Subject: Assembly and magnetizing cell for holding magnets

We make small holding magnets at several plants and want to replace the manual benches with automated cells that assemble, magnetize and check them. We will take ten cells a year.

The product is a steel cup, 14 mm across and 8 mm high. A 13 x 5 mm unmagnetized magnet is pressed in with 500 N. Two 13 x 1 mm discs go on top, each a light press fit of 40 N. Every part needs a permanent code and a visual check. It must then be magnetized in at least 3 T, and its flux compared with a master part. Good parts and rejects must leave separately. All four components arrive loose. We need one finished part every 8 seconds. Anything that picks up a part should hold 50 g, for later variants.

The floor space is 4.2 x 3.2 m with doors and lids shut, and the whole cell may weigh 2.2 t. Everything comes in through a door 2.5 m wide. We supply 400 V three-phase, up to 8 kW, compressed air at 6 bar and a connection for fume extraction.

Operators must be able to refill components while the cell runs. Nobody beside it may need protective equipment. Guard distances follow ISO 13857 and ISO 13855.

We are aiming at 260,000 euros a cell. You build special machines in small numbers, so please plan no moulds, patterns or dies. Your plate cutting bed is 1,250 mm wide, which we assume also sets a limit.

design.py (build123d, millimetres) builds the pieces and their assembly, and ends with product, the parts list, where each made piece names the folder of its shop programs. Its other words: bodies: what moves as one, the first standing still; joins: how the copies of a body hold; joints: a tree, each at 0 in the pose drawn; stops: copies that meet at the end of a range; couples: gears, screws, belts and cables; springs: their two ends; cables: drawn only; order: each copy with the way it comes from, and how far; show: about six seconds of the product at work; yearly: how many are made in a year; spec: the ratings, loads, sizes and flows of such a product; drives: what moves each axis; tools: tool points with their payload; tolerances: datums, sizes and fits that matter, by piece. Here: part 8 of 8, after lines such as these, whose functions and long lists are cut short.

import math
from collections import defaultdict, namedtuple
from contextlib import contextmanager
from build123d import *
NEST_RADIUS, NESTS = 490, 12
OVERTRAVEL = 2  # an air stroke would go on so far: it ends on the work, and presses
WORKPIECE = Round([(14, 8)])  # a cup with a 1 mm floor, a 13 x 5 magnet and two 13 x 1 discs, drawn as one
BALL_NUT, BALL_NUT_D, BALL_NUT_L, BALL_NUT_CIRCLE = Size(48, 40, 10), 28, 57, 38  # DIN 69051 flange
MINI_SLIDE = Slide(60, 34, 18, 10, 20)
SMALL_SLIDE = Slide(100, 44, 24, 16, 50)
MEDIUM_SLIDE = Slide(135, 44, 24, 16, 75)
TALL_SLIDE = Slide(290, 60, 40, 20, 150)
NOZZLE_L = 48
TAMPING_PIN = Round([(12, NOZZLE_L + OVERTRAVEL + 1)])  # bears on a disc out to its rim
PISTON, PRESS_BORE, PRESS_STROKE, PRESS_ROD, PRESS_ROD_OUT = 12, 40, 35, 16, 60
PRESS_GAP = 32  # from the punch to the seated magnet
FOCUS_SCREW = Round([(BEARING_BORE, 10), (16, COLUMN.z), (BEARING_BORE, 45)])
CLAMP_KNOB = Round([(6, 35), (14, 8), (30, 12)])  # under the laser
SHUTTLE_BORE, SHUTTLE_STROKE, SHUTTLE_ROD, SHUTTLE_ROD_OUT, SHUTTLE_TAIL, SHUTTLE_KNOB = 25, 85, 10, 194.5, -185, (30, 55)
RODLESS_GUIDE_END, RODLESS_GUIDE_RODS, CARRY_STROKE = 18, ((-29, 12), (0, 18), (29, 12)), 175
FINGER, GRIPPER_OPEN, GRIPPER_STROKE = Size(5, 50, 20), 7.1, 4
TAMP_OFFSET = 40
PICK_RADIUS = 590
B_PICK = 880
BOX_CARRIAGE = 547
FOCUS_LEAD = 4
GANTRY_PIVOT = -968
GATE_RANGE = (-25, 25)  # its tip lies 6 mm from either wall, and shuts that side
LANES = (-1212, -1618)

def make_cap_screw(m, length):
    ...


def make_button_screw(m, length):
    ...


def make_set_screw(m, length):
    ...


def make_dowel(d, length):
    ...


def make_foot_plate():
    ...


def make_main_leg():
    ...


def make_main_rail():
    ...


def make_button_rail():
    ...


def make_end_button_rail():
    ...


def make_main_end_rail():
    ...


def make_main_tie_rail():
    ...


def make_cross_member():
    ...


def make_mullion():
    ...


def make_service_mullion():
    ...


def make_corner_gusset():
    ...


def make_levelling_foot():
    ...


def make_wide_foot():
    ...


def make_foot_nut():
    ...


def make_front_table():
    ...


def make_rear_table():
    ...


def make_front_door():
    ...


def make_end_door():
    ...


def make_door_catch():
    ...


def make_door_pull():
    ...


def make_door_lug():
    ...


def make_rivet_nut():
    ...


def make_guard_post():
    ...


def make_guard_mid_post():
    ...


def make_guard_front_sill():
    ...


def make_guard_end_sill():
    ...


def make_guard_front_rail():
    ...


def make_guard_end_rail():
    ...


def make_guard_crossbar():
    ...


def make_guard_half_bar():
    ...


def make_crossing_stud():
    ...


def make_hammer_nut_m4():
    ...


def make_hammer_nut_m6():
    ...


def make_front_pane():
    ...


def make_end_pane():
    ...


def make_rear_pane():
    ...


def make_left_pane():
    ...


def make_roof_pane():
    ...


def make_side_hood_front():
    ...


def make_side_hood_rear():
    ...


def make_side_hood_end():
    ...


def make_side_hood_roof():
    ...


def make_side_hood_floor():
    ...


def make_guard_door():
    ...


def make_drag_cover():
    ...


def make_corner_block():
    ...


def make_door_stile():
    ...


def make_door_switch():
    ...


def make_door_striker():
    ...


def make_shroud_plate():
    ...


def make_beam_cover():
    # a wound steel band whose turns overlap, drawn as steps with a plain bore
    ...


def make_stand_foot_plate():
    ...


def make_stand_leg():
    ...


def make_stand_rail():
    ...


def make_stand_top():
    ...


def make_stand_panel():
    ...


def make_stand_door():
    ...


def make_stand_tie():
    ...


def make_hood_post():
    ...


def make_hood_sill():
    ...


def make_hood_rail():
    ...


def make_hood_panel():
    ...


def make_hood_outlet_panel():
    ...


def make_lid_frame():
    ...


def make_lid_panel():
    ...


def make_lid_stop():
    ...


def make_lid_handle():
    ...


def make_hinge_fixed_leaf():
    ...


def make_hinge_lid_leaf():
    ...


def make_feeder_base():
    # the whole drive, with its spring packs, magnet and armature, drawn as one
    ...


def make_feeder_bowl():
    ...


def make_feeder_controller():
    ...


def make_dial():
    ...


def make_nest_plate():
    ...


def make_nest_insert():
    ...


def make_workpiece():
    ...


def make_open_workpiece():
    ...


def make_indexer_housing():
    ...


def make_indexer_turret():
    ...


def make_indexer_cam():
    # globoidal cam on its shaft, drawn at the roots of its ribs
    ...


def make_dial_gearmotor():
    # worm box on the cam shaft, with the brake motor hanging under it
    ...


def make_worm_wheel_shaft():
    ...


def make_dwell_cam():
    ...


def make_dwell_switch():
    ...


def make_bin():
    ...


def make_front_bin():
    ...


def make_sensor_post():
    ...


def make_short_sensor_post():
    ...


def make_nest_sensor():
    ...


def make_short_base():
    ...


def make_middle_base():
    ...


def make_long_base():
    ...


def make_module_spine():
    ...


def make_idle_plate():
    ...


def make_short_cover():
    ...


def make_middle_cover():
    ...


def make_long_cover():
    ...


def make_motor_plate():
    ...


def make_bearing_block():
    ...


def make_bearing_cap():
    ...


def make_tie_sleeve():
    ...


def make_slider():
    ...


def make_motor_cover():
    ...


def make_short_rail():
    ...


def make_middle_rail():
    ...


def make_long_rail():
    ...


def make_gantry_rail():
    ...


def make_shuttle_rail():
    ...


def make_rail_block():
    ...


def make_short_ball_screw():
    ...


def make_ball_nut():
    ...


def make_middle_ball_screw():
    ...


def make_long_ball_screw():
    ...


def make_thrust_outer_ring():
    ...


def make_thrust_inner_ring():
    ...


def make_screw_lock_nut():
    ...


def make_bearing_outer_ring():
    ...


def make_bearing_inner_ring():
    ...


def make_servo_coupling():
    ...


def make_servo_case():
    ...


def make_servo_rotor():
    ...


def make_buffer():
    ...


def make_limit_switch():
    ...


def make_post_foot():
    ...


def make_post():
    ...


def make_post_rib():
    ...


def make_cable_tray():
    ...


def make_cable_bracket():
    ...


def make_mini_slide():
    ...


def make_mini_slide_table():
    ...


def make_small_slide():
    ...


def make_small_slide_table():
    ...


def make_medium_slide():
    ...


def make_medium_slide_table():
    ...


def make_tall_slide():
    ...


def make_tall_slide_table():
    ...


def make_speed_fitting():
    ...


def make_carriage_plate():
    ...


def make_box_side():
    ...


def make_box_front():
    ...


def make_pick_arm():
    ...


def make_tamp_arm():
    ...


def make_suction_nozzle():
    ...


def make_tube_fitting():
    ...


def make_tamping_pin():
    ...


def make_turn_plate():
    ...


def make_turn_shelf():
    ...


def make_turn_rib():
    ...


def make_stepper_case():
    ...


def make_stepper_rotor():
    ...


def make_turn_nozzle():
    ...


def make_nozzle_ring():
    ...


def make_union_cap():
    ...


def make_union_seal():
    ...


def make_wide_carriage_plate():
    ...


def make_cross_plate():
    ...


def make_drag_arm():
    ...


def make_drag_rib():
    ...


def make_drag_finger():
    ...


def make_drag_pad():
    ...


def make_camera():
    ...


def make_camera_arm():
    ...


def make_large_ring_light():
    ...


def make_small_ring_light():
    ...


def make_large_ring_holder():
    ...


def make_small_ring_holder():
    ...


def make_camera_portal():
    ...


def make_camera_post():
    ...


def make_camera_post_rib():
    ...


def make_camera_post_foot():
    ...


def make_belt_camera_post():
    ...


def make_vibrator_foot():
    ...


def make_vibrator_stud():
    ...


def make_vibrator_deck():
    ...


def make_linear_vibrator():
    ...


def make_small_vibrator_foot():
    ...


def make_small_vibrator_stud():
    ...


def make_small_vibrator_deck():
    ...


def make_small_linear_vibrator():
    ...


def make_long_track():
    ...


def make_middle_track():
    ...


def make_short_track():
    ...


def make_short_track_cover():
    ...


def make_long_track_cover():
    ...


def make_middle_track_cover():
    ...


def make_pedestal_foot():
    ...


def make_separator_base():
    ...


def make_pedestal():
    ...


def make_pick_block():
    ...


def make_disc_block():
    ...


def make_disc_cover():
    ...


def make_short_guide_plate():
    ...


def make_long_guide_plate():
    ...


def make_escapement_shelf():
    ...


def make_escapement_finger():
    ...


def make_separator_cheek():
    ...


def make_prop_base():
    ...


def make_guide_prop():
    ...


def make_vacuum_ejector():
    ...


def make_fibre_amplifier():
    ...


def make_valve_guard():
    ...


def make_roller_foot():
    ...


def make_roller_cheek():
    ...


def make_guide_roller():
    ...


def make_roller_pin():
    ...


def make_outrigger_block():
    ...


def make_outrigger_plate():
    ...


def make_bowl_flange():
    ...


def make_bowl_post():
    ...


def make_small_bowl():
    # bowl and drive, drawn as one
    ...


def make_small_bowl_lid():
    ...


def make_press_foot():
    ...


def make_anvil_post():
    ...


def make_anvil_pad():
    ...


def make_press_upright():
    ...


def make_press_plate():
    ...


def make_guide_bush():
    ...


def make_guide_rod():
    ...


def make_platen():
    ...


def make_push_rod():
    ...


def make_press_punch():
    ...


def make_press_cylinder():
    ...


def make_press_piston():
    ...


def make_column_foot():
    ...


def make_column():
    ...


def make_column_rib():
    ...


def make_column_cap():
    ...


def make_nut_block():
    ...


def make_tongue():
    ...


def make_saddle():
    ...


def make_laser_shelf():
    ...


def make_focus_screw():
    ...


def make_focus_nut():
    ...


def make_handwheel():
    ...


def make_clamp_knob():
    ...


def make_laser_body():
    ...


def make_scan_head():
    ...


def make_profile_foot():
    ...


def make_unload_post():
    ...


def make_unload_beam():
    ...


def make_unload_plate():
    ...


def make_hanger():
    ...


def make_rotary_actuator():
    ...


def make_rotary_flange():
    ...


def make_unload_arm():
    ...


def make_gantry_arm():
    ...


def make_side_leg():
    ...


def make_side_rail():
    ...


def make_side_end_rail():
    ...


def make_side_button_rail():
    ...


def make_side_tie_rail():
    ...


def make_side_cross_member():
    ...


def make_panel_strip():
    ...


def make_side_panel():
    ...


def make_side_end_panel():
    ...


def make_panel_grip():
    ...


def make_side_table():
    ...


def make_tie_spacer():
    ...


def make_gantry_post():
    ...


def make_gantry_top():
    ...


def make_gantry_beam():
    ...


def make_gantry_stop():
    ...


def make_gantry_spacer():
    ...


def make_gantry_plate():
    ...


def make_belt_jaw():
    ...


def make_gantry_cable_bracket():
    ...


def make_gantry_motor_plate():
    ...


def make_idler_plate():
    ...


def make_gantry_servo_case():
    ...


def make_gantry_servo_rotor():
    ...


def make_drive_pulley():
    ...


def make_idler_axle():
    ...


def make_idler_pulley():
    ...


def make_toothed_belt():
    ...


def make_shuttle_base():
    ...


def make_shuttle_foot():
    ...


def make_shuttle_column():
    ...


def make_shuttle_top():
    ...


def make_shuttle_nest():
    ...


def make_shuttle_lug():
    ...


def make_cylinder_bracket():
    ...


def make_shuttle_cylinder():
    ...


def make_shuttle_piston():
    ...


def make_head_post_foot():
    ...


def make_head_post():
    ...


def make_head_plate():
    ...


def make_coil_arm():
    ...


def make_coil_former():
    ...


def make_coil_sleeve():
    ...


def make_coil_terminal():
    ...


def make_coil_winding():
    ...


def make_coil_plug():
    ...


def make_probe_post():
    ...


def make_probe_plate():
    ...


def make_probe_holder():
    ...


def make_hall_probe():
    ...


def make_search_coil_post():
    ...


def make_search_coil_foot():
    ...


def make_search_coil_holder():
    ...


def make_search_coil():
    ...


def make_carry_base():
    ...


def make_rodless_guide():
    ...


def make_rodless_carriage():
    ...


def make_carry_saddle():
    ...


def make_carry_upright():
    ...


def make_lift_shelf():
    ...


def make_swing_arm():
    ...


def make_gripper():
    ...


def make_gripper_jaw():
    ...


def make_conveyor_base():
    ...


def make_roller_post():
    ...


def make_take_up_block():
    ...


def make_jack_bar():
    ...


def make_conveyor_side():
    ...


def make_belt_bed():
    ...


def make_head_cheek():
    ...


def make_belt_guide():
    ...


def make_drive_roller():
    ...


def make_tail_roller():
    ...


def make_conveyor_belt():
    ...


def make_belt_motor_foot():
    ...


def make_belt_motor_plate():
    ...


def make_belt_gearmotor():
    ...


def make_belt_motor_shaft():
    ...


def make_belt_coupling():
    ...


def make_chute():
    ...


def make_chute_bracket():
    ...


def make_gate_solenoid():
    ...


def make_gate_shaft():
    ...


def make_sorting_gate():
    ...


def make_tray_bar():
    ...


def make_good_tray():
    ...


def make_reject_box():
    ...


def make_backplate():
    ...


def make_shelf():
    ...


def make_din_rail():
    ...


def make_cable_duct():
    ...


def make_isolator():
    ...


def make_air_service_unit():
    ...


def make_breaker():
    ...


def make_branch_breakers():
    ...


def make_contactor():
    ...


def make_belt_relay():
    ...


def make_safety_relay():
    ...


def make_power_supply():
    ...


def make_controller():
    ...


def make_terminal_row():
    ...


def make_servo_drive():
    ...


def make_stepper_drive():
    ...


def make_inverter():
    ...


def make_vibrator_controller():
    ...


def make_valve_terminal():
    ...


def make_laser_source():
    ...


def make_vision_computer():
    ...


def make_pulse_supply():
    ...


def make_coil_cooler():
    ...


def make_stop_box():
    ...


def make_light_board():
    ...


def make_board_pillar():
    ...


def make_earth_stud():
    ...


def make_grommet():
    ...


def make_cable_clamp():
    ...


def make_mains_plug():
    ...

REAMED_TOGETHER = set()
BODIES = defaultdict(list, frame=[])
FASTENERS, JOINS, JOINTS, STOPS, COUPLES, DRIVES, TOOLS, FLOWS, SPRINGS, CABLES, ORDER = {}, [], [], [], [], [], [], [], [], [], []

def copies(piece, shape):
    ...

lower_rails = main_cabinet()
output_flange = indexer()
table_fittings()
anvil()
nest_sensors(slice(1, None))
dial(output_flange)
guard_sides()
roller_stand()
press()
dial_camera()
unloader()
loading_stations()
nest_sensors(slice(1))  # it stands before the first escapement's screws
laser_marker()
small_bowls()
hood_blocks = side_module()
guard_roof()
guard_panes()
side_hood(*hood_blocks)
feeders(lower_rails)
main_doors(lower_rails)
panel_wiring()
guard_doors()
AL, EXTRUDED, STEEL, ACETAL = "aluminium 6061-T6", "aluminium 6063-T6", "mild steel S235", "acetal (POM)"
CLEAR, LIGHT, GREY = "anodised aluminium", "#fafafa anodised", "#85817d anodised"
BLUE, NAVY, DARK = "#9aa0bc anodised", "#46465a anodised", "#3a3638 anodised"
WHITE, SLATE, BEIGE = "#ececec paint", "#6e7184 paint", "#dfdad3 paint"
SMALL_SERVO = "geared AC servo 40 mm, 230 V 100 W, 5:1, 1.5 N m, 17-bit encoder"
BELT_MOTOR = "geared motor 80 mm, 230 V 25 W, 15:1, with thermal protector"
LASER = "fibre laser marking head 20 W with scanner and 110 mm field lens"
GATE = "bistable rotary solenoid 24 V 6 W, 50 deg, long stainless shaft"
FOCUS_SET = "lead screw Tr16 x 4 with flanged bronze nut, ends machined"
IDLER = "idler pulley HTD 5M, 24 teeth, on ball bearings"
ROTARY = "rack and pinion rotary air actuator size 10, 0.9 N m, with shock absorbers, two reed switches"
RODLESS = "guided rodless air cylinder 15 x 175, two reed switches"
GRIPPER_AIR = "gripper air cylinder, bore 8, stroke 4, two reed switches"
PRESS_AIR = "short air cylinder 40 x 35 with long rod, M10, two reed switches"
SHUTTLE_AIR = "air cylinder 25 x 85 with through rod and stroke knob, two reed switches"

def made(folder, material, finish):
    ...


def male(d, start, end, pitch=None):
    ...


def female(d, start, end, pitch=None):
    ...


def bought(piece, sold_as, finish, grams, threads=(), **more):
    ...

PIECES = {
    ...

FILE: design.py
    "Guide bush": made("guide_bush", ACETAL, "#2c7a18 plastic"),
    "Guide rod": made("guide_rod", "hardened shaft steel", "ground steel"),
    "Platen": made("platen", AL, LIGHT),
    "Push rod": made("push_rod", "stainless steel 303", "stainless steel"),
    "Press punch": made("press_punch", "tool steel O1", "ground steel"),
    "Press cylinder": bought("Press cylinder", PRESS_AIR, "aluminium", 330),
    "Press piston": bought("Press piston", PRESS_AIR, "chrome", 160, male(10, PRESS_ROD_OUT, PRESS_ROD_OUT + 15)),
    "Column foot": made("column_foot", AL, CLEAR),
    "Column": made("column", EXTRUDED, NAVY),
    "Column rib": made("column_rib", AL, GREY),
    "Column cap": made("column_cap", AL, BLUE),
    "Nut block": made("nut_block", ACETAL, "#d8d8d8 plastic"),
    "Tongue": made("tongue", AL, CLEAR),
    "Saddle": made("saddle", AL, BLUE),
    "Laser shelf": made("laser_shelf", AL, BLUE),
    "Focus screw": bought("Focus screw", FOCUS_SET, "bright steel", 800,
        male(FOCUS_SCREW.x, 10 - FOCUS_SCREW.z / 2, FOCUS_SCREW.z / 2 - 45, FOCUS_LEAD)),
    "Focus nut": bought("Focus nut", FOCUS_SET, "bronze", 260, female(FOCUS_SCREW.x, BALL_NUT.z / 2 - BALL_NUT_L, BALL_NUT.z / 2, FOCUS_LEAD)),
    "Handwheel": bought("Handwheel", "spoked handwheel 100 with handle, bore 10", "#aab0c8 paint", 260),
    "Clamp knob": bought("Clamp knob", "knurled knob 30 with M6 x 35 stud and brass tip", "black plastic", 25,
        male(6, -CLAMP_KNOB.z / 2, 35 - CLAMP_KNOB.z / 2)),
    "Laser body": bought("Laser body", LASER, "#aeb6d8 paint", 6500),
    "Scan head": bought("Scan head", LASER, "#aeb6d8 paint", 2800),
    "Profile foot": made("profile_foot", AL, GREY),
    "Unload post": made("unload_post", EXTRUDED, CLEAR),
    "Unload beam": made("unload_beam", EXTRUDED, CLEAR),
    "Unload plate": made("unload_plate", AL, CLEAR),
    "Hanger": made("hanger", AL, CLEAR),
    "Rotary actuator": bought("Rotary actuator", ROTARY, "#9a98a4 paint", 380),
    "Rotary flange": bought("Rotary flange", ROTARY, "aluminium", 90),
    "Unload arm": made("unload_arm", AL, CLEAR),
    "Gantry arm": made("gantry_arm", AL, CLEAR),
    "Side foot plate": made("foot_plate", STEEL, SLATE),
    "Side leg": made("side_leg", STEEL, SLATE),
    "Side rail": made("side_rail", STEEL, SLATE),
    "Side end rail": made("side_end_rail", STEEL, SLATE),
    "Side button rail": made("side_button_rail", STEEL, SLATE),
    "Side tie rail": made("side_tie_rail", STEEL, SLATE),
    "Side cross member": made("side_cross_member", STEEL, SLATE),
    "Panel strip": made("panel_strip", STEEL, SLATE),
    "Side panel": made("side_panel", "steel DC01", WHITE),
    "Side end panel": made("side_end_panel", "steel DC01", WHITE),
    "Panel grip": bought("Panel grip", "push-in recessed pull 140 x 46", "#1f9a55 plastic", 35),
    "Side table": made("side_table", STEEL, BEIGE),
    "Tie spacer": made("tie_spacer", STEEL, "zinc steel"),
    "Gantry post": made("gantry_post", EXTRUDED, BLUE),
    "Gantry top": made("gantry_top", AL, LIGHT),
    "Gantry beam": made("gantry_beam", AL, CLEAR),
    "Gantry stop": made("gantry_stop", AL, CLEAR),
    "Gantry spacer": made("gantry_spacer", AL, CLEAR),
    "Gantry plate": made("gantry_plate", AL, CLEAR),
    "Belt jaw": bought("Belt jaw", "toothed clamping plate for HTD 5M-15", "aluminium", 45),
    "Gantry cable bracket": made("gantry_cable_bracket", "aluminium 5052-H32", CLEAR),
    "Gantry motor plate": made("gantry_motor_plate", AL, CLEAR),
    "Idler plate": made("idler_plate", AL, CLEAR),
    "Gantry servo case": bought("Gantry servo case", SMALL_SERVO, "aluminium", 520),
    "Gantry servo rotor": bought("Gantry servo rotor", SMALL_SERVO, "bright steel", 130),
    "Drive pulley": bought("Drive pulley", "toothed pulley HTD 5M, 24 teeth, bore 8", "aluminium", 75),
    "Idler axle": bought("Idler axle", IDLER, "bright steel", 25),
    "Idler pulley": bought("Idler pulley", IDLER, "aluminium", 60),
    "Toothed belt": bought("Toothed belt", "toothed belt HTD 1890-5M-15", "#e6e6e6 rubber", 110, material="rubber"),
    "Shuttle base": made("shuttle_base", AL, CLEAR),
    "Shuttle foot": made("shuttle_foot", AL, CLEAR),
    "Shuttle column": made("shuttle_column", AL, CLEAR),
    "Shuttle top": made("shuttle_top", AL, LIGHT),
    "Shuttle nest": made("shuttle_nest", ACETAL, "#d8d8d8 plastic"),
    "Shuttle lug": made("shuttle_lug", AL, CLEAR),
    "Cylinder bracket": made("cylinder_bracket", AL, CLEAR),
    "Shuttle cylinder": bought("Shuttle cylinder", SHUTTLE_AIR, "#9c9ca4 paint", 330),
    "Shuttle piston": bought("Shuttle piston", SHUTTLE_AIR, "chrome", 350, male(8, SHUTTLE_ROD_OUT, SHUTTLE_ROD_OUT + 11)),
    "Head post foot": made("head_post_foot", AL, GREY),
    "Head post": made("head_post", EXTRUDED, BLUE),
    "Head plate": made("head_plate", AL, LIGHT),
    "Coil arm": made("coil_arm", "phenolic laminate", "#d4d4cc plastic"),
    "Coil former": made("coil_former", "phenolic laminate", "#d4d4cc plastic"),
    "Coil sleeve": made("coil_sleeve", "phenolic laminate", "#d4d4cc plastic"),
    "Coil terminal": bought("Coil terminal", "insulated coaxial pulse terminal 2000 V 20 kA, with water ways and cable gland", "black plastic", 70),
    "Coil winding": made("coil_winding", "copper", "copper"),
    "Coil plug": made("coil_plug", "phenolic laminate", "#d4d4cc plastic"),
    "Probe post": made("probe_post", EXTRUDED, BLUE),
    "Probe plate": made("probe_plate", AL, CLEAR),
    "Probe holder": made("probe_holder", AL, CLEAR),
    "Hall probe": bought("Hall probe", "transverse Hall probe 3 T with M6 stud", "brass", 15, male(6, -8, 0)),
    "Search coil post": made("search_coil_post", AL, BLUE),
    "Search coil foot": made("search_coil_foot", AL, LIGHT),
    "Search coil holder": made("search_coil_holder", AL, LIGHT),
    "Search coil": bought("Search coil", "fluxmeter search coil 76", "#9a94a4 plastic", 140),
    "Carry base": made("carry_base", AL, LIGHT),
    "Rodless guide": bought("Rodless guide", RODLESS, "#aab0c8 paint", 1100),

    "Rodless carriage": bought("Rodless carriage", RODLESS, "#7f8398 paint", 620),
    "Carry saddle": made("carry_saddle", AL, LIGHT),
    "Carry upright": made("carry_upright", AL, CLEAR),
    "Lift shelf": made("lift_shelf", AL, CLEAR),
    "Swing arm": made("swing_arm", AL, LIGHT),
    "Gripper": bought("Gripper", GRIPPER_AIR, "#aab0c8 paint", 95),
    "Gripper jaw": bought("Gripper jaw", GRIPPER_AIR, "aluminium", 20),
    "Conveyor base": made("conveyor_base", AL, CLEAR),
    "Roller post": made("roller_post", AL, CLEAR),
    "Take up block": made("take_up_block", AL, CLEAR),
    "Jack bar": made("jack_bar", AL, CLEAR),
    "Conveyor side": made("conveyor_side", AL, CLEAR),
    "Belt bed": made("belt_bed", AL, CLEAR),
    "Head cheek": made("head_cheek", AL, CLEAR),
    "Belt guide": made("belt_guide", AL, LIGHT),
    "Drive roller": made("drive_roller", AL, CLEAR),
    "Tail roller": made("tail_roller", AL, CLEAR),
    "Conveyor belt": bought("Conveyor belt", "endless polyurethane belt 90 x 2 x 1676", "#08f044 rubber", 360, material="rubber"),
    "Belt motor foot": made("belt_motor_foot", AL, CLEAR),
    "Belt motor plate": made("belt_motor_plate", AL, CLEAR),
    "Belt gearmotor": bought("Belt gearmotor", BELT_MOTOR, "#b8c0dc paint", 2100),
    "Belt motor shaft": bought("Belt motor shaft", BELT_MOTOR, "bright steel", 350),
    "Belt coupling": bought("Belt coupling", "jaw coupling 38 x 36, bores 10, 6 N m", "#8fe0c0 paint", 90),
    "Chute": made("chute", "aluminium 5052-H32", CLEAR),
    "Chute bracket": made("chute_bracket", AL, CLEAR),
    "Gate solenoid": bought("Gate solenoid", GATE, "black paint", 110),
    "Gate shaft": bought("Gate shaft", GATE, "stainless steel", 25),
    "Sorting gate": made("sorting_gate", AL, CLEAR),
    "Tray bar": made("tray_bar", AL, CLEAR),
    "Good tray": made("good_tray", "PETG", "#eeeeee plastic"),
    "Reject box": made("reject_box", "PETG", "#eeeeee plastic"),
    "Backplate": made("backplate", "galvanised steel DX51D", "zinc steel"),
    "Shelf": made("shelf", "galvanised steel DX51D", "zinc steel"),
    "Din rail": bought("Din rail", "top-hat rail EN 60715, 35 x 7.5 x 1000", "zinc steel", 330),
    "Cable duct": bought("Cable duct", "slotted wiring duct 40 x 60 x 1000", "grey plastic", 450),
    "Isolator": bought("Isolator", "enclosed main switch 3-pole 400 V 32 A, IP65, with padlock handle", "#c8c020 plastic", 420),
    "Air service unit": bought("Air service unit", "air service unit G1/4: lockable shut-off and exhaust valve, filter, regulator and gauge", "#8c9098 paint", 700),
    "Breaker": bought("Breaker", "circuit breaker 3-pole 400 V C16, rail clip", "white plastic", 350),
    "Branch breakers": bought("Branch breakers", "circuit breakers on a comb busbar, nine 1P+N C6 and two 3-pole C10, 400 V, rail clip", "white plastic", 1900),
    "Contactor": bought("Contactor", "safety contactor 400 V 18 A, coil 24 V, rail clip", "grey plastic", 480),
    "Belt relay": bought("Belt relay", "solid-state relay 230 V 2 A with 1 A fuse, input 24 V, rail clip", "grey plastic", 110),
    "Safety relay": bought("Safety relay", "safety relay 24 V, six two-channel inputs with cross-fault test, monitored reset, timed door release, rail clip", "#e0c010 plastic", 200),
    "Power supply": bought("Power supply", "supply 230 V to 24 V 10 A 240 W, rail clip", "aluminium", 1000),
    "Controller": bought("Controller", "PLC 24 V with EtherCAT, 96 inputs and 64 outputs, rail clip", "#3c4048 plastic", 1400),
    "Terminal row": bought("Terminal row", "row of 30 terminals with earth terminals, 400 V 32 A, rail clip", "grey plastic", 350),
    "Servo drive": bought("Servo drive", "servo drive 230 V 400 W, 2.8 A, 8.4 A peak, safe torque off", "#2e3138 plastic", 1000),
    "Stepper drive": bought("Stepper drive", "closed-loop stepper drive 24 V 4 A", "black paint", 300),
    "Inverter": bought("Inverter", "inverter 400 V 0.75 kW with brake output and safe torque off", "#2e3138 plastic", 1400),
    "Vibrator controller": bought("Vibrator controller", "vibratory feeder controller 230 V 2 A, six fused channels with run inputs", "#50545c paint", 1100),
    "Valve terminal": bought("Valve terminal", "valve terminal, eighteen 5/2 valves 24 V, with 32 switch inputs, soft-start and dump valve, throttles, pilot check valves and ejectors", "#8c9098 paint", 3200),
    "Laser source": bought("Laser source", "fibre laser source and controller 20 W, 230 V 400 W", "#3c4048 paint", 22000),
    "Vision computer": bought("Vision computer", "vision computer with four PoE ports, 230 V 150 W", "black paint", 6000),
    "Pulse supply": bought("Pulse supply", "capacitor magnetizer 2000 V 2000 uF, two outputs, with charger, thyristors, dump resistor and fluxmeter, 400 V 4 kW", "#c8c8c0 paint", 125000),
    "Coil cooler": bought("Coil cooler", "water cooler 230 V 500 W", "#c8c8c0 paint", 26000),
    "Stop box": bought("Stop box", "emergency stop station, two break contacts 24 V, with reset button", "#e0c010 plastic", 180),
    "Light board": made("light_board", "FR4", "green plastic"),
    "Board pillar": bought("Board pillar", "brass pillar M3 x 10, male and female", "brass", 2, male(3, -5, 0) + female(3, 3, 10)),
    "Earth stud": bought("Earth stud", "steel weld stud M6 with earth lug and nut", "zinc steel", 8),
    "Grommet": bought("Grommet", "push-in cable grommet for a 13 mm hole", "#d4d0ca rubber", 2, material="rubber"),
    "Cable clamp": bought("Cable clamp", "cable clamp with strap and M4 stud", "black plastic", 4, male(4, -4, 0)),
    "Mains plug": bought("Mains plug", "mains plug IEC 60309, 400 V 32 A, five pins", "#c02820 plastic", 380),
    **FASTENERS,  # all but those in polycarbonate are set with thread locker, and those within 30 mm of magnetized work are A4 stainless
}

NEST_IN, BOX_OUT = NEST_RADIUS - PICK_RADIUS, PICK_RADIUS - BOX_CARRIAGE
LIFTS_DOWN = {f"{name} lift":(TALL_SLIDE if name == "B" else SMALL_SLIDE).stroke - WORKPIECE.z for name in "ABCD"}
LIFTS_UP = dict.fromkeys(LIFTS_DOWN, 0)


def both(joint_name, value, stations=("C","D")):
    return {f"{name} {joint_name}":value for name in stations}


# One cycle: the handlers pick and load the nests, the gantry loads the outer lane, the inner lane magnetizes, tests and unloads, and the dial steps on
SHOW = [{"move":move,"seconds":seconds} for seconds, move in [
    (0.6, {**both("travel", BOX_OUT), **both("escapement", MINI_SLIDE.stroke,"AB"),"inner coil":MEDIUM_SLIDE.stroke,"outer shuttle":-SHUTTLE_STROKE,
        "unload flip":90,"gantry":-300,
           "inner carry":CARRY_STROKE,"inner lift":MINI_SLIDE.stroke,"outer carry":CARRY_STROKE}),
    (0.6, {**LIFTS_DOWN,"unload lift":SMALL_SLIDE.stroke - OVERTRAVEL,"press":PRESS_GAP,"inner coil":0,"inner swing":90,
        "gantry":LANES[1] - GANTRY_PIVOT}),
    (0.5, {**LIFTS_UP,"unload lift":0,"press":0,"inner probe":SMALL_SLIDE.stroke,"inner swing":180,"gantry flip":90}),
    (0.8, {"A travel":NEST_IN,"B travel":NEST_RADIUS - B_PICK, **both("travel", BOX_OUT + NEST_IN), **both("turn", 180,"AB"),
        **both("escapement", 0,"AB"),
           "unload flip":0,"inner probe":0,"gantry lift":MEDIUM_SLIDE.stroke - OVERTRAVEL}),
    (0.6, {**LIFTS_DOWN,"gantry lift":0,"inner carry":0}),
    (0.3, {**LIFTS_UP,"inner lift":0}),
    (0.3, {"gantry flip":45,"inner grip":GRIPPER_STROKE - OVERTRAVEL,"outer shuttle":-SHUTTLE_STROKE / 2}),
    (0.3, {"gantry flip":0,"inner lift":MINI_SLIDE.stroke,"outer shuttle":0,"outer lift":MINI_SLIDE.stroke}),
    (0.6, {**both("travel", BOX_OUT + NEST_IN - TAMP_OFFSET), **both("turn", 0,"AB"),"A travel":0,"B travel":-150,"inner carry":CARRY_STROKE,
        "outer coil":MEDIUM_SLIDE.stroke}),
    (0.4, {**both("tamp", SMALL_SLIDE.stroke + NOZZLE_L - TAMPING_PIN.z),"B travel":0,"inner swing":120,"outer coil":0,"gantry":-450,
        "gate":GATE_RANGE[1]}),
    (0.9, {**both("tamp", 0),"B drag":TALL_SLIDE.stroke,"inner swing":0,"outer probe":SMALL_SLIDE.stroke,"gantry":0,"belt":450}),
    (0.3, {"inner lift":0,"outer swing":45,"B travel":-WORKPIECE.x}),
    (0.7, {**both("travel", 0),"B drag":0,"inner grip":0,"outer probe":0,"belt":720,"gate":GATE_RANGE[0],"outer swing":160,"dial":360 / NESTS}),
]]

if __name__ == "__main__":
    assembly = Compound(children=[
        *copies("Foot plate", make_foot_plate()),  # Foot plate
        *copies("Main leg", make_main_leg()),  # Main leg
        *copies("Main rail", make_main_rail()),  # Main rail
        *copies("Button rail", make_button_rail()),  # Button rail
        *copies("End button rail", make_end_button_rail()),  # End button rail
        *copies("Main end rail", make_main_end_rail()),  # Main end rail
        *copies("Main tie rail", make_main_tie_rail()),  # Main tie rail
        *copies("Cross member", make_cross_member()),  # Cross member
        *copies("Mullion", make_mullion()),  # Mullion
        *copies("Service mullion", make_service_mullion()),  # Service mullion
        *copies("Corner gusset", make_corner_gusset()),  # Corner gusset
        *copies("Levelling foot", make_levelling_foot()),  # Levelling foot
        *copies("Wide foot", make_wide_foot()),  # Wide foot
        *copies("Foot nut", make_foot_nut()),  # Foot nut
        *copies("Front table", make_front_table()),  # Front table
        *copies("Rear table", make_rear_table()),  # Rear table
        *copies("Front door", make_front_door()),  # Front door
        *copies("End door", make_end_door()),  # End door
        *copies("Door catch", make_door_catch()),  # Door catch
        *copies("Door pull", make_door_pull()),  # Door pull
        *copies("Door lug", make_door_lug()),  # Door lug
        *copies("Rivet nut", make_rivet_nut()),  # Rivet nut
        *copies("Guard post", make_guard_post()),  # Guard post
        *copies("Guard mid post", make_guard_mid_post()),  # Guard mid post
        *copies("Guard front sill", make_guard_front_sill()),  # Guard front sill
        *copies("Guard end sill", make_guard_end_sill()),  # Guard end sill
        *copies("Guard front rail", make_guard_front_rail()),  # Guard front rail
        *copies("Guard end rail", make_guard_end_rail()),  # Guard end rail
        *copies("Guard crossbar", make_guard_crossbar()),  # Guard crossbar
        *copies("Guard half bar", make_guard_half_bar()),  # Guard half bar
        *copies("Crossing stud", make_crossing_stud()),  # Crossing stud
        *copies("Hammer nut M4", make_hammer_nut_m4()),  # Hammer nut M4
        *copies("Hammer nut M6", make_hammer_nut_m6()),  # Hammer nut M6
        *copies("Front pane", make_front_pane()),  # Front pane
        *copies("End pane", make_end_pane()),  # End pane
        *copies("Rear pane", make_rear_pane()),  # Rear pane
        *copies("Left pane", make_left_pane()),  # Left pane
        *copies("Roof pane", make_roof_pane()),  # Roof pane
        *copies("Side hood front", make_side_hood_front()),  # Side hood front
        *copies("Side hood rear", make_side_hood_rear()),  # Side hood rear
        *copies("Side hood end", make_side_hood_end()),  # Side hood end
        *copies("Side hood roof", make_side_hood_roof()),  # Side hood roof
        *copies("Side hood floor", make_side_hood_floor()),  # Side hood floor
        *copies("Guard door", make_guard_door()),  # Guard door
        *copies("Drag cover", make_drag_cover()),  # Drag cover
        *copies("Corner block", make_corner_block()),  # Corner block
        *copies("Door stile", make_door_stile()),  # Door stile
        *copies("Door switch", make_door_switch()),  # Door switch
        *copies("Door striker", make_door_striker()),  # Door striker
        *copies("Shroud plate", make_shroud_plate()),  # Shroud plate
        *copies("Beam cover", make_beam_cover()),  # Beam cover
        *copies("Stand foot plate", make_stand_foot_plate()),  # Stand foot plate
        *copies("Stand leg", make_stand_leg()),  # Stand leg
        *copies("Stand rail", make_stand_rail()),  # Stand rail
        *copies("Stand top", make_stand_top()),  # Stand top
        *copies("Stand panel", make_stand_panel()),  # Stand panel
        *copies("Stand door", make_stand_door()),  # Stand door
        *copies("Stand tie", make_stand_tie()),  # Stand tie
        *copies("Hood post", make_hood_post()),  # Hood post
        *copies("Hood sill", make_hood_sill()),  # Hood sill
        *copies("Hood rail", make_hood_rail()),  # Hood rail
        *copies("Hood panel", make_hood_panel()),  # Hood panel
        *copies("Hood outlet panel", make_hood_outlet_panel()),  # Hood outlet panel
        *copies("Lid frame", make_lid_frame()),  # Lid frame
        *copies("Lid panel", make_lid_panel()),  # Lid panel
        *copies("Lid stop", make_lid_stop()),  # Lid stop
        *copies("Lid handle", make_lid_handle()),  # Lid handle
        *copies("Hinge fixed leaf", make_hinge_fixed_leaf()),  # Hinge fixed leaf
        *copies("Hinge lid leaf", make_hinge_lid_leaf()),  # Hinge lid leaf
        *copies("Feeder base", make_feeder_base()),  # Feeder base
        *copies("Feeder bowl", make_feeder_bowl()),  # Feeder bowl
        *copies("Feeder controller", make_feeder_controller()),  # Feeder controller
        *copies("Dial", make_dial()),  # Dial
        *copies("Nest plate", make_nest_plate()),  # Nest plate
        *copies("Nest insert", make_nest_insert()),  # Nest insert
        *copies("Workpiece", make_workpiece()),  # Workpiece
        *copies("Open workpiece", make_open_workpiece()),  # Open workpiece
        *copies("Indexer housing", make_indexer_housing()),  # Indexer housing
        *copies("Indexer turret", make_indexer_turret()),  # Indexer turret
        *copies("Indexer cam", make_indexer_cam()),  # Indexer cam
        *copies("Dial gearmotor", make_dial_gearmotor()),  # Dial gearmotor
        *copies("Worm wheel shaft", make_worm_wheel_shaft()),  # Worm wheel shaft
        *copies("Dwell cam", make_dwell_cam()),  # Dwell cam
        *copies("Dwell switch", make_dwell_switch()),  # Dwell switch
        *copies("Bin", make_bin()),  # Bin
        *copies("Front bin", make_front_bin()),  # Front bin
        *copies("Sensor post", make_sensor_post()),  # Sensor post
        *copies("Short sensor post", make_short_sensor_post()),  # Short sensor post
        *copies("Nest sensor", make_nest_sensor()),  # Nest sensor
        *copies("Short base", make_short_base()),  # Short base
        *copies("Middle base", make_middle_base()),  # Middle base
        *copies("Long base", make_long_base()),  # Long base
        *copies("Module spine", make_module_spine()),  # Module spine
        *copies("Dark base", make_short_base()),  # Dark base
        *copies("Idle plate", make_idle_plate()),  # Idle plate
        *copies("Short cover", make_short_cover()),  # Short cover
        *copies("Middle cover", make_middle_cover()),  # Middle cover
        *copies("Long cover", make_long_cover()),  # Long cover
        *copies("Dark cover", make_short_cover()),  # Dark cover
        *copies("Motor plate", make_motor_plate()),  # Motor plate
        *copies("Bearing block", make_bearing_block()),  # Bearing block
        *copies("Bearing cap", make_bearing_cap()),  # Bearing cap
        *copies("Tie sleeve", make_tie_sleeve()),  # Tie sleeve
        *copies("Slider", make_slider()),  # Slider
        *copies("Motor cover", make_motor_cover()),  # Motor cover
        *copies("Dark motor cover", make_motor_cover()),  # Dark motor cover
        *copies("Short rail", make_short_rail()),  # Short rail
        *copies("Middle rail", make_middle_rail()),  # Middle rail
        *copies("Long rail", make_long_rail()),  # Long rail
        *copies("Gantry rail", make_gantry_rail()),  # Gantry rail
        *copies("Shuttle rail", make_shuttle_rail()),  # Shuttle rail
        *copies("Rail block", make_rail_block()),  # Rail block
        *copies("Short ball screw", make_short_ball_screw()),  # Short ball screw
        *copies("Ball nut", make_ball_nut()),  # Ball nut
        *copies("Middle ball screw", make_middle_ball_screw()),  # Middle ball screw
        *copies("Long ball screw", make_long_ball_screw()),  # Long ball screw
        *copies("Thrust outer ring", make_thrust_outer_ring()),  # Thrust outer ring
        *copies("Thrust inner ring", make_thrust_inner_ring()),  # Thrust inner ring
        *copies("Screw lock nut", make_screw_lock_nut()),  # Screw lock nut
        *copies("Bearing outer ring", make_bearing_outer_ring()),  # Bearing outer ring
        *copies("Bearing inner ring", make_bearing_inner_ring()),  # Bearing inner ring
        *copies("Servo coupling", make_servo_coupling()),  # Servo coupling
        *copies("Servo case", make_servo_case()),  # Servo case
        *copies("Servo rotor", make_servo_rotor()),  # Servo rotor
        *copies("Buffer", make_buffer()),  # Buffer
        *copies("Limit switch", make_limit_switch()),  # Limit switch
        *copies("Post foot", make_post_foot()),  # Post foot
        *copies("Post", make_post()),  # Post
        *copies("Post rib", make_post_rib()),  # Post rib
        *copies("Dark post", make_post()),  # Dark post
        *copies("Dark post rib", make_post_rib()),  # Dark post rib
        *copies("Cable tray", make_cable_tray()),  # Cable tray
        *copies("Cable bracket", make_cable_bracket()),  # Cable bracket
        *copies("Mini slide", make_mini_slide()),  # Mini slide
        *copies("Mini slide table", make_mini_slide_table()),  # Mini slide table
        *copies("Small slide", make_small_slide()),  # Small slide
        *copies("Small slide table", make_small_slide_table()),  # Small slide table
        *copies("Medium slide", make_medium_slide()),  # Medium slide
        *copies("Medium slide table", make_medium_slide_table()),  # Medium slide table
        *copies("Tall slide", make_tall_slide()),  # Tall slide
        *copies("Tall slide table", make_tall_slide_table()),  # Tall slide table
        *copies("Speed fitting", make_speed_fitting()),  # Speed fitting
        *copies("Carriage plate", make_carriage_plate()),  # Carriage plate
        *copies("Box side", make_box_side()),  # Box side
        *copies("Box front", make_box_front()),  # Box front
        *copies("Pick arm", make_pick_arm()),  # Pick arm
        *copies("Tamp arm", make_tamp_arm()),  # Tamp arm
        *copies("Suction nozzle", make_suction_nozzle()),  # Suction nozzle
        *copies("Tube fitting", make_tube_fitting()),  # Tube fitting
        *copies("Tamping pin", make_tamping_pin()),  # Tamping pin
        *copies("Turn plate", make_turn_plate()),  # Turn plate
        *copies("Turn shelf", make_turn_shelf()),  # Turn shelf
        *copies("Turn rib", make_turn_rib()),  # Turn rib
        *copies("Stepper case", make_stepper_case()),  # Stepper case
        *copies("Stepper rotor", make_stepper_rotor()),  # Stepper rotor
        *copies("Turn nozzle", make_turn_nozzle()),  # Turn nozzle
        *copies("Nozzle ring", make_nozzle_ring()),  # Nozzle ring
        *copies("Union cap", make_union_cap()),  # Union cap
        *copies("Union seal", make_union_seal()),  # Union seal
        *copies("Wide carriage plate", make_wide_carriage_plate()),  # Wide carriage plate
        *copies("Cross plate", make_cross_plate()),  # Cross plate
        *copies("Drag arm", make_drag_arm()),  # Drag arm
        *copies("Drag rib", make_drag_rib()),  # Drag rib
        *copies("Drag finger", make_drag_finger()),  # Drag finger
        *copies("Drag pad", make_drag_pad()),  # Drag pad
        *copies("Camera", make_camera()),  # Camera
        *copies("Camera arm", make_camera_arm()),  # Camera arm
        *copies("Large ring light", make_large_ring_light()),  # Large ring light
        *copies("Small ring light", make_small_ring_light()),  # Small ring light
        *copies("Large ring holder", make_large_ring_holder()),  # Large ring holder
        *copies("Small ring holder", make_small_ring_holder()),  # Small ring holder
        *copies("Camera portal", make_camera_portal()),  # Camera portal
        *copies("Camera post", make_camera_post()),  # Camera post
        *copies("Camera post rib", make_camera_post_rib()),  # Camera post rib
        *copies("Camera post foot", make_camera_post_foot()),  # Camera post foot
        *copies("Belt camera post", make_belt_camera_post()),  # Belt camera post
        *copies("Vibrator foot", make_vibrator_foot()),  # Vibrator foot
        *copies("Vibrator stud", make_vibrator_stud()),  # Vibrator stud
        *copies("Vibrator deck", make_vibrator_deck()),  # Vibrator deck
        *copies("Linear vibrator", make_linear_vibrator()),  # Linear vibrator
        *copies("Small vibrator foot", make_small_vibrator_foot()),  # Small vibrator foot
        *copies("Small vibrator stud", make_small_vibrator_stud()),  # Small vibrator stud
        *copies("Small vibrator deck", make_small_vibrator_deck()),  # Small vibrator deck
        *copies("Small linear vibrator", make_small_linear_vibrator()),  # Small linear vibrator
        *copies("Long track", make_long_track()),  # Long track
        *copies("Middle track", make_middle_track()),  # Middle track
        *copies("Short track", make_short_track()),  # Short track
        *copies("Short track cover", make_short_track_cover()),  # Short track cover
        *copies("Long track cover", make_long_track_cover()),  # Long track cover
        *copies("Middle track cover", make_middle_track_cover()),  # Middle track cover
        *copies("Pedestal foot", make_pedestal_foot()),  # Pedestal foot
        *copies("Separator base", make_separator_base()),  # Separator base
        *copies("Pedestal", make_pedestal()),  # Pedestal
        *copies("Pick block", make_pick_block()),  # Pick block
        *copies("Disc block", make_disc_block()),  # Disc block
        *copies("Disc cover", make_disc_cover()),  # Disc cover
        *copies("Short guide plate", make_short_guide_plate()),  # Short guide plate
        *copies("Long guide plate", make_long_guide_plate()),  # Long guide plate
        *copies("Escapement shelf", make_escapement_shelf()),  # Escapement shelf
        *copies("Escapement finger", make_escapement_finger()),  # Escapement finger
        *copies("Separator cheek", make_separator_cheek()),  # Separator cheek
        *copies("Prop base", make_prop_base()),  # Prop base
        *copies("Guide prop", make_guide_prop()),  # Guide prop
        *copies("Vacuum ejector", make_vacuum_ejector()),  # Vacuum ejector
        *copies("Fibre amplifier", make_fibre_amplifier()),  # Fibre amplifier
        *copies("Valve guard", make_valve_guard()),  # Valve guard
        *copies("Roller foot", make_roller_foot()),  # Roller foot
        *copies("Roller cheek", make_roller_cheek()),  # Roller cheek
        *copies("Guide roller", make_guide_roller()),  # Guide roller
        *copies("Roller pin", make_roller_pin()),  # Roller pin
        *copies("Outrigger block", make_outrigger_block()),  # Outrigger block
        *copies("Outrigger plate", make_outrigger_plate()),  # Outrigger plate
        *copies("Bowl flange", make_bowl_flange()),  # Bowl flange
        *copies("Bowl post", make_bowl_post()),  # Bowl post
        *copies("Small bowl", make_small_bowl()),  # Small bowl
        *copies("Small bowl lid", make_small_bowl_lid()),  # Small bowl lid
        *copies("Press foot", make_press_foot()),  # Press foot
        *copies("Anvil post", make_anvil_post()),  # Anvil post
        *copies("Anvil pad", make_anvil_pad()),  # Anvil pad
        *copies("Press upright", make_press_upright()),  # Press upright
        *copies("Press plate", make_press_plate()),  # Press plate
        *copies("Guide bush", make_guide_bush()),  # Guide bush
        *copies("Guide rod", make_guide_rod()),  # Guide rod
        *copies("Platen", make_platen()),  # Platen
        *copies("Push rod", make_push_rod()),  # Push rod
        *copies("Press punch", make_press_punch()),  # Press punch
        *copies("Press cylinder", make_press_cylinder()),  # Press cylinder
        *copies("Press piston", make_press_piston()),  # Press piston
        *copies("Column foot", make_column_foot()),  # Column foot
        *copies("Column", make_column()),  # Column
        *copies("Column rib", make_column_rib()),  # Column rib
        *copies("Column cap", make_column_cap()),  # Column cap
        *copies("Nut block", make_nut_block()),  # Nut block
        *copies("Tongue", make_tongue()),  # Tongue
        *copies("Saddle", make_saddle()),  # Saddle
        *copies("Laser shelf", make_laser_shelf()),  # Laser shelf
        *copies("Focus screw", make_focus_screw()),  # Focus screw
        *copies("Focus nut", make_focus_nut()),  # Focus nut
        *copies("Handwheel", make_handwheel()),  # Handwheel
        *copies("Clamp knob", make_clamp_knob()),  # Clamp knob
        *copies("Laser body", make_laser_body()),  # Laser body
        *copies("Scan head", make_scan_head()),  # Scan head
        *copies("Profile foot", make_profile_foot()),  # Profile foot
        *copies("Unload post", make_unload_post()),  # Unload post
        *copies("Unload beam", make_unload_beam()),  # Unload beam
        *copies("Unload plate", make_unload_plate()),  # Unload plate
        *copies("Hanger", make_hanger()),  # Hanger
        *copies("Rotary actuator", make_rotary_actuator()),  # Rotary actuator
        *copies("Rotary flange", make_rotary_flange()),  # Rotary flange
        *copies("Unload arm", make_unload_arm()),  # Unload arm
        *copies("Gantry arm", make_gantry_arm()),  # Gantry arm
        *copies("Side foot plate", make_foot_plate()),  # Side foot plate
        *copies("Side leg", make_side_leg()),  # Side leg
        *copies("Side rail", make_side_rail()),  # Side rail
        *copies("Side end rail", make_side_end_rail()),  # Side end rail
        *copies("Side button rail", make_side_button_rail()),  # Side button rail
        *copies("Side tie rail", make_side_tie_rail()),  # Side tie rail
        *copies("Side cross member", make_side_cross_member()),  # Side cross member
        *copies("Panel strip", make_panel_strip()),  # Panel strip
        *copies("Side panel", make_side_panel()),  # Side panel
        *copies("Side end panel", make_side_end_panel()),  # Side end panel
        *copies("Panel grip", make_panel_grip()),  # Panel grip
        *copies("Side table", make_side_table()),  # Side table
        *copies("Tie spacer", make_tie_spacer()),  # Tie spacer
        *copies("Gantry post", make_gantry_post()),  # Gantry post
        *copies("Gantry top", make_gantry_top()),  # Gantry top
        *copies("Gantry beam", make_gantry_beam()),  # Gantry beam
        *copies("Gantry stop", make_gantry_stop()),  # Gantry stop
        *copies("Gantry spacer", make_gantry_spacer()),  # Gantry spacer
        *copies("Gantry plate", make_gantry_plate()),  # Gantry plate
        *copies("Belt jaw", make_belt_jaw()),  # Belt jaw
        *copies("Gantry cable bracket", make_gantry_cable_bracket()),  # Gantry cable bracket
        *copies("Gantry motor plate", make_gantry_motor_plate()),  # Gantry motor plate
        *copies("Idler plate", make_idler_plate()),  # Idler plate
        *copies("Gantry servo case", make_gantry_servo_case()),  # Gantry servo case
        *copies("Gantry servo rotor", make_gantry_servo_rotor()),  # Gantry servo rotor
        *copies("Drive pulley", make_drive_pulley()),  # Drive pulley
        *copies("Idler axle", make_idler_axle()),  # Idler axle
        *copies("Idler pulley", make_idler_pulley()),  # Idler pulley
        *copies("Toothed belt", make_toothed_belt()),  # Toothed belt
        *copies("Shuttle base", make_shuttle_base()),  # Shuttle base
        *copies("Shuttle foot", make_shuttle_foot()),  # Shuttle foot
        *copies("Shuttle column", make_shuttle_column()),  # Shuttle column
        *copies("Shuttle top", make_shuttle_top()),  # Shuttle top
        *copies("Shuttle nest", make_shuttle_nest()),  # Shuttle nest
        *copies("Shuttle lug", make_shuttle_lug()),  # Shuttle lug
        *copies("Cylinder bracket", make_cylinder_bracket()),  # Cylinder bracket
        *copies("Shuttle cylinder", make_shuttle_cylinder()),  # Shuttle cylinder
        *copies("Shuttle piston", make_shuttle_piston()),  # Shuttle piston
        *copies("Head post foot", make_head_post_foot()),  # Head post foot
        *copies("Head post", make_head_post()),  # Head post
        *copies("Head plate", make_head_plate()),  # Head plate
        *copies("Coil arm", make_coil_arm()),  # Coil arm
        *copies("Coil former", make_coil_former()),  # Coil former
        *copies("Coil sleeve", make_coil_sleeve()),  # Coil sleeve
        *copies("Coil terminal", make_coil_terminal()),  # Coil terminal
        *copies("Coil winding", make_coil_winding()),  # Coil winding
        *copies("Coil plug", make_coil_plug()),  # Coil plug
        *copies("Probe post", make_probe_post()),  # Probe post
        *copies("Probe plate", make_probe_plate()),  # Probe plate
        *copies("Probe holder", make_probe_holder()),  # Probe holder
        *copies("Hall probe", make_hall_probe()),  # Hall probe
        *copies("Search coil post", make_search_coil_post()),  # Search coil post
        *copies("Search coil foot", make_search_coil_foot()),  # Search coil foot
        *copies("Search coil holder", make_search_coil_holder()),  # Search coil holder
        *copies("Search coil", make_search_coil()),  # Search coil
        *copies("Carry base", make_carry_base()),  # Carry base
        *copies("Rodless guide", make_rodless_guide()),  # Rodless guide
        *copies("Rodless carriage", make_rodless_carriage()),  # Rodless carriage
        *copies("Carry saddle", make_carry_saddle()),  # Carry saddle
        *copies("Carry upright", make_carry_upright()),  # Carry upright
        *copies("Lift shelf", make_lift_shelf()),  # Lift shelf
        *copies("Swing arm", make_swing_arm()),  # Swing arm
        *copies("Gripper", make_gripper()),  # Gripper
        *copies("Gripper jaw", make_gripper_jaw()),  # Gripper jaw
        *copies("Conveyor base", make_conveyor_base()),  # Conveyor base
        *copies("Roller post", make_roller_post()),  # Roller post
        *copies("Take up block", make_take_up_block()),  # Take up block
        *copies("Jack bar", make_jack_bar()),  # Jack bar
        *copies("Conveyor side", make_conveyor_side()),  # Conveyor side
        *copies("Belt bed", make_belt_bed()),  # Belt bed
        *copies("Head cheek", make_head_cheek()),  # Head cheek
        *copies("Belt guide", make_belt_guide()),  # Belt guide
        *copies("Drive roller", make_drive_roller()),  # Drive roller
        *copies("Tail roller", make_tail_roller()),  # Tail roller
        *copies("Conveyor belt", make_conveyor_belt()),  # Conveyor belt
        *copies("Belt motor foot", make_belt_motor_foot()),  # Belt motor foot
        *copies("Belt motor plate", make_belt_motor_plate()),  # Belt motor plate
        *copies("Belt gearmotor", make_belt_gearmotor()),  # Belt gearmotor
        *copies("Belt motor shaft", make_belt_motor_shaft()),  # Belt motor shaft
        *copies("Belt coupling", make_belt_coupling()),  # Belt coupling
        *copies("Chute", make_chute()),  # Chute
        *copies("Chute bracket", make_chute_bracket()),  # Chute bracket
        *copies("Gate solenoid", make_gate_solenoid()),  # Gate solenoid
        *copies("Gate shaft", make_gate_shaft()),  # Gate shaft
        *copies("Sorting gate", make_sorting_gate()),  # Sorting gate

        *copies("Tray bar", make_tray_bar()),  # Tray bar
        *copies("Good tray", make_good_tray()),  # Good tray
        *copies("Reject box", make_reject_box()),  # Reject box
        *copies("Backplate", make_backplate()),  # Backplate
        *copies("Shelf", make_shelf()),  # Shelf
        *copies("Din rail", make_din_rail()),  # Din rail
        *copies("Cable duct", make_cable_duct()),  # Cable duct
        *copies("Isolator", make_isolator()),  # Isolator
        *copies("Air service unit", make_air_service_unit()),  # Air service unit
        *copies("Breaker", make_breaker()),  # Breaker
        *copies("Branch breakers", make_branch_breakers()),  # Branch breakers
        *copies("Contactor", make_contactor()),  # Contactor
        *copies("Belt relay", make_belt_relay()),  # Belt relay
        *copies("Safety relay", make_safety_relay()),  # Safety relay
        *copies("Power supply", make_power_supply()),  # Power supply
        *copies("Controller", make_controller()),  # Controller
        *copies("Terminal row", make_terminal_row()),  # Terminal row
        *copies("Servo drive", make_servo_drive()),  # Servo drive
        *copies("Stepper drive", make_stepper_drive()),  # Stepper drive
        *copies("Inverter", make_inverter()),  # Inverter
        *copies("Vibrator controller", make_vibrator_controller()),  # Vibrator controller
        *copies("Valve terminal", make_valve_terminal()),  # Valve terminal
        *copies("Laser source", make_laser_source()),  # Laser source
        *copies("Vision computer", make_vision_computer()),  # Vision computer
        *copies("Pulse supply", make_pulse_supply()),  # Pulse supply
        *copies("Coil cooler", make_coil_cooler()),  # Coil cooler
        *copies("Stop box", make_stop_box()),  # Stop box
        *copies("Light board", make_light_board()),  # Light board
        *copies("Board pillar", make_board_pillar()),  # Board pillar
        *copies("Earth stud", make_earth_stud()),  # Earth stud
        *copies("Grommet", make_grommet()),  # Grommet
        *copies("Cable clamp", make_cable_clamp()),  # Cable clamp
        *copies("Mains plug", make_mains_plug()),  # Mains plug
        *copies("Button screw M3x8", make_button_screw(3, 8)),  # Button screw M3x8
        *copies("Button screw M4x10", make_button_screw(4, 10)),  # Button screw M4x10
        *copies("Button screw M6x16", make_button_screw(6, 16)),  # Button screw M6x16
        *copies("Button screw M8x20", make_button_screw(8, 20)),  # Button screw M8x20
        *copies("Cap screw M3x12", make_cap_screw(3, 12)),  # Cap screw M3x12
        *copies("Cap screw M3x16", make_cap_screw(3, 16)),  # Cap screw M3x16
        *copies("Cap screw M3x20", make_cap_screw(3, 20)),  # Cap screw M3x20
        *copies("Cap screw M4x8", make_cap_screw(4, 8)),  # Cap screw M4x8
        *copies("Cap screw M4x12", make_cap_screw(4, 12)),  # Cap screw M4x12
        *copies("Cap screw M4x16", make_cap_screw(4, 16)),  # Cap screw M4x16
        *copies("Cap screw M4x20", make_cap_screw(4, 20)),  # Cap screw M4x20
        *copies("Cap screw M4x30", make_cap_screw(4, 30)),  # Cap screw M4x30
        *copies("Cap screw M5x12", make_cap_screw(5, 12)),  # Cap screw M5x12
        *copies("Cap screw M5x16", make_cap_screw(5, 16)),  # Cap screw M5x16
        *copies("Cap screw M5x20", make_cap_screw(5, 20)),  # Cap screw M5x20
        *copies("Cap screw M5x30", make_cap_screw(5, 30)),  # Cap screw M5x30
        *copies("Cap screw M5x45", make_cap_screw(5, 45)),  # Cap screw M5x45
        *copies("Cap screw M5x80", make_cap_screw(5, 80)),  # Cap screw M5x80
        *copies("Cap screw M6x16", make_cap_screw(6, 16)),  # Cap screw M6x16
        *copies("Cap screw M6x20", make_cap_screw(6, 20)),  # Cap screw M6x20
        *copies("Cap screw M6x30", make_cap_screw(6, 30)),  # Cap screw M6x30
        *copies("Cap screw M6x40", make_cap_screw(6, 40)),  # Cap screw M6x40
        *copies("Cap screw M8x20", make_cap_screw(8, 20)),  # Cap screw M8x20
        *copies("Cap screw M8x25", make_cap_screw(8, 25)),  # Cap screw M8x25
        *copies("Cap screw M8x35", make_cap_screw(8, 35)),  # Cap screw M8x35
        *copies("Cap screw M8x90", make_cap_screw(8, 90)),  # Cap screw M8x90
        *copies("Cap screw M10x35", make_cap_screw(10, 35)),  # Cap screw M10x35
        *copies("Dowel 5x12", make_dowel(5, 12)),  # Dowel 5x12
        *copies("Dowel 6x20", make_dowel(6, 20)),  # Dowel 6x20
        *copies("Dowel 8x24", make_dowel(8, 24)),  # Dowel 8x24
        *copies("Set screw M4x8", make_set_screw(4, 8)),  # Set screw M4x8
    ])

product = {
    "name":"Rotary magnetizer assembly cell",
    "yearly":10,
    "pieces":PIECES,
    "bodies":dict(BODIES),
    "joins":JOINS,
    "joints":JOINTS,
    "stops":STOPS,
    "couples":COUPLES,
    "springs":SPRINGS,
    "drives":DRIVES,
    "tools":TOOLS,
    #   400 V, three phases with N and PE, 32 A: supply cable, inlet terminals, the isolator outside, three C16 breakers; all terminals are finger-safe;
    #     an earth wire to each frame, table and cabinet door
    #   400 / 230 V switched, 16 A: breaker 1 and two contactors in series, then a branch breaker for each load: C6 for each servo drive (2.8 A,
    #     8.4 A peak), the vibrator controller, each feeder controller and the laser source (2 A); C10 for the inverter (2.2 A) and the pulse supply (6 A);
    #     the belt relay's 1 A fuse for the belt motor (0.3 A)
    #   230 V, 16 A: breaker 2 for the 24 V supply; breaker 3 for the vision computer (0.7 A) and the coil cooler (2.2 A)
    #   24 V, 10 A, from the supply on the rail: controller, safety relay, two stepper drives (2.5 A each), both valve terminals (1.5 A), light board (1.4 A),
    #     four door switches (0.6 A)
    #   Up to 2000 V, 17 kA pulses: pulse supply, a water-cooled coaxial cable to each coil
    #   Air, 0.6 MPa: 8 mm hose to the air service unit, and from there at 0.5 MPa to the two valve terminals
    # Loads, their drivers and their cables:
    #   four travel servos and the gantry servo: a servo drive each; 6 mm motor lead (4 x 0.75 mm2), 3 mm encoder lead
    #   two turn steppers: a stepper drive each; 4 mm motor lead and 3 mm encoder lead, in the handler's rolling loop
    #   dial motor and its brake: inverter and its brake output; 6 mm lead. Bowls and linear vibrators: their controllers; 4 and 6 mm leads;
    #     each channel has a run signal from the controller, and runs only to refill its track. Belt motor: belt relay, on a controller output; 4 mm lead
    #   fifteen limit and home switches, dwell switch, five sensors, fibre amplifier, ejector: controller inputs; 3 mm leads. Gate solenoid: two outputs
    #   cylinders, rotary actuators, grippers and nozzles: a valve each; 4 mm twin tube. Every air axis reports both ends to its terminal's inputs:
    #     by a 3 mm lead, or on the slides by leads tied to the tube; each such bundle is drawn as one tube, and most ports without their fittings
    #   four cameras: PoE ports of the vision computer. Four ring lights: light board. Hall probes and search coils: the pulse supply's fluxmeter
    #   four emergency stops, each with its reset key: a four-core 3 mm lead a channel to the safety relay, which opens
    #     the contactors (drives, laser, charger), disables the stepper drives and dumps the air and the bank
    #   four door switches: a 5 mm cable each to the safety relay, with both channels in series on one input. The relay resets only with all doors
    #     shut and locked; after a stop or a door request it frees the locks once the drives stand and the bank is empty
    "cables":CABLES,
    "order":ORDER,
    "tolerances":{"together":sorted(map(list, REAMED_TOGETHER))},  # set true and screwed tight, one piece is the jig for the other's dowel holes
    "show":SHOW,
    "spec":{
        "grams":1950000,
        "volts":400,
        "watts":8000,
        "work":[{"drive":"press","by":"fluid","out":"press","travel":PRESS_GAP,"newtons":500,"rated":628}],
        "flows":FLOWS,
    },
}
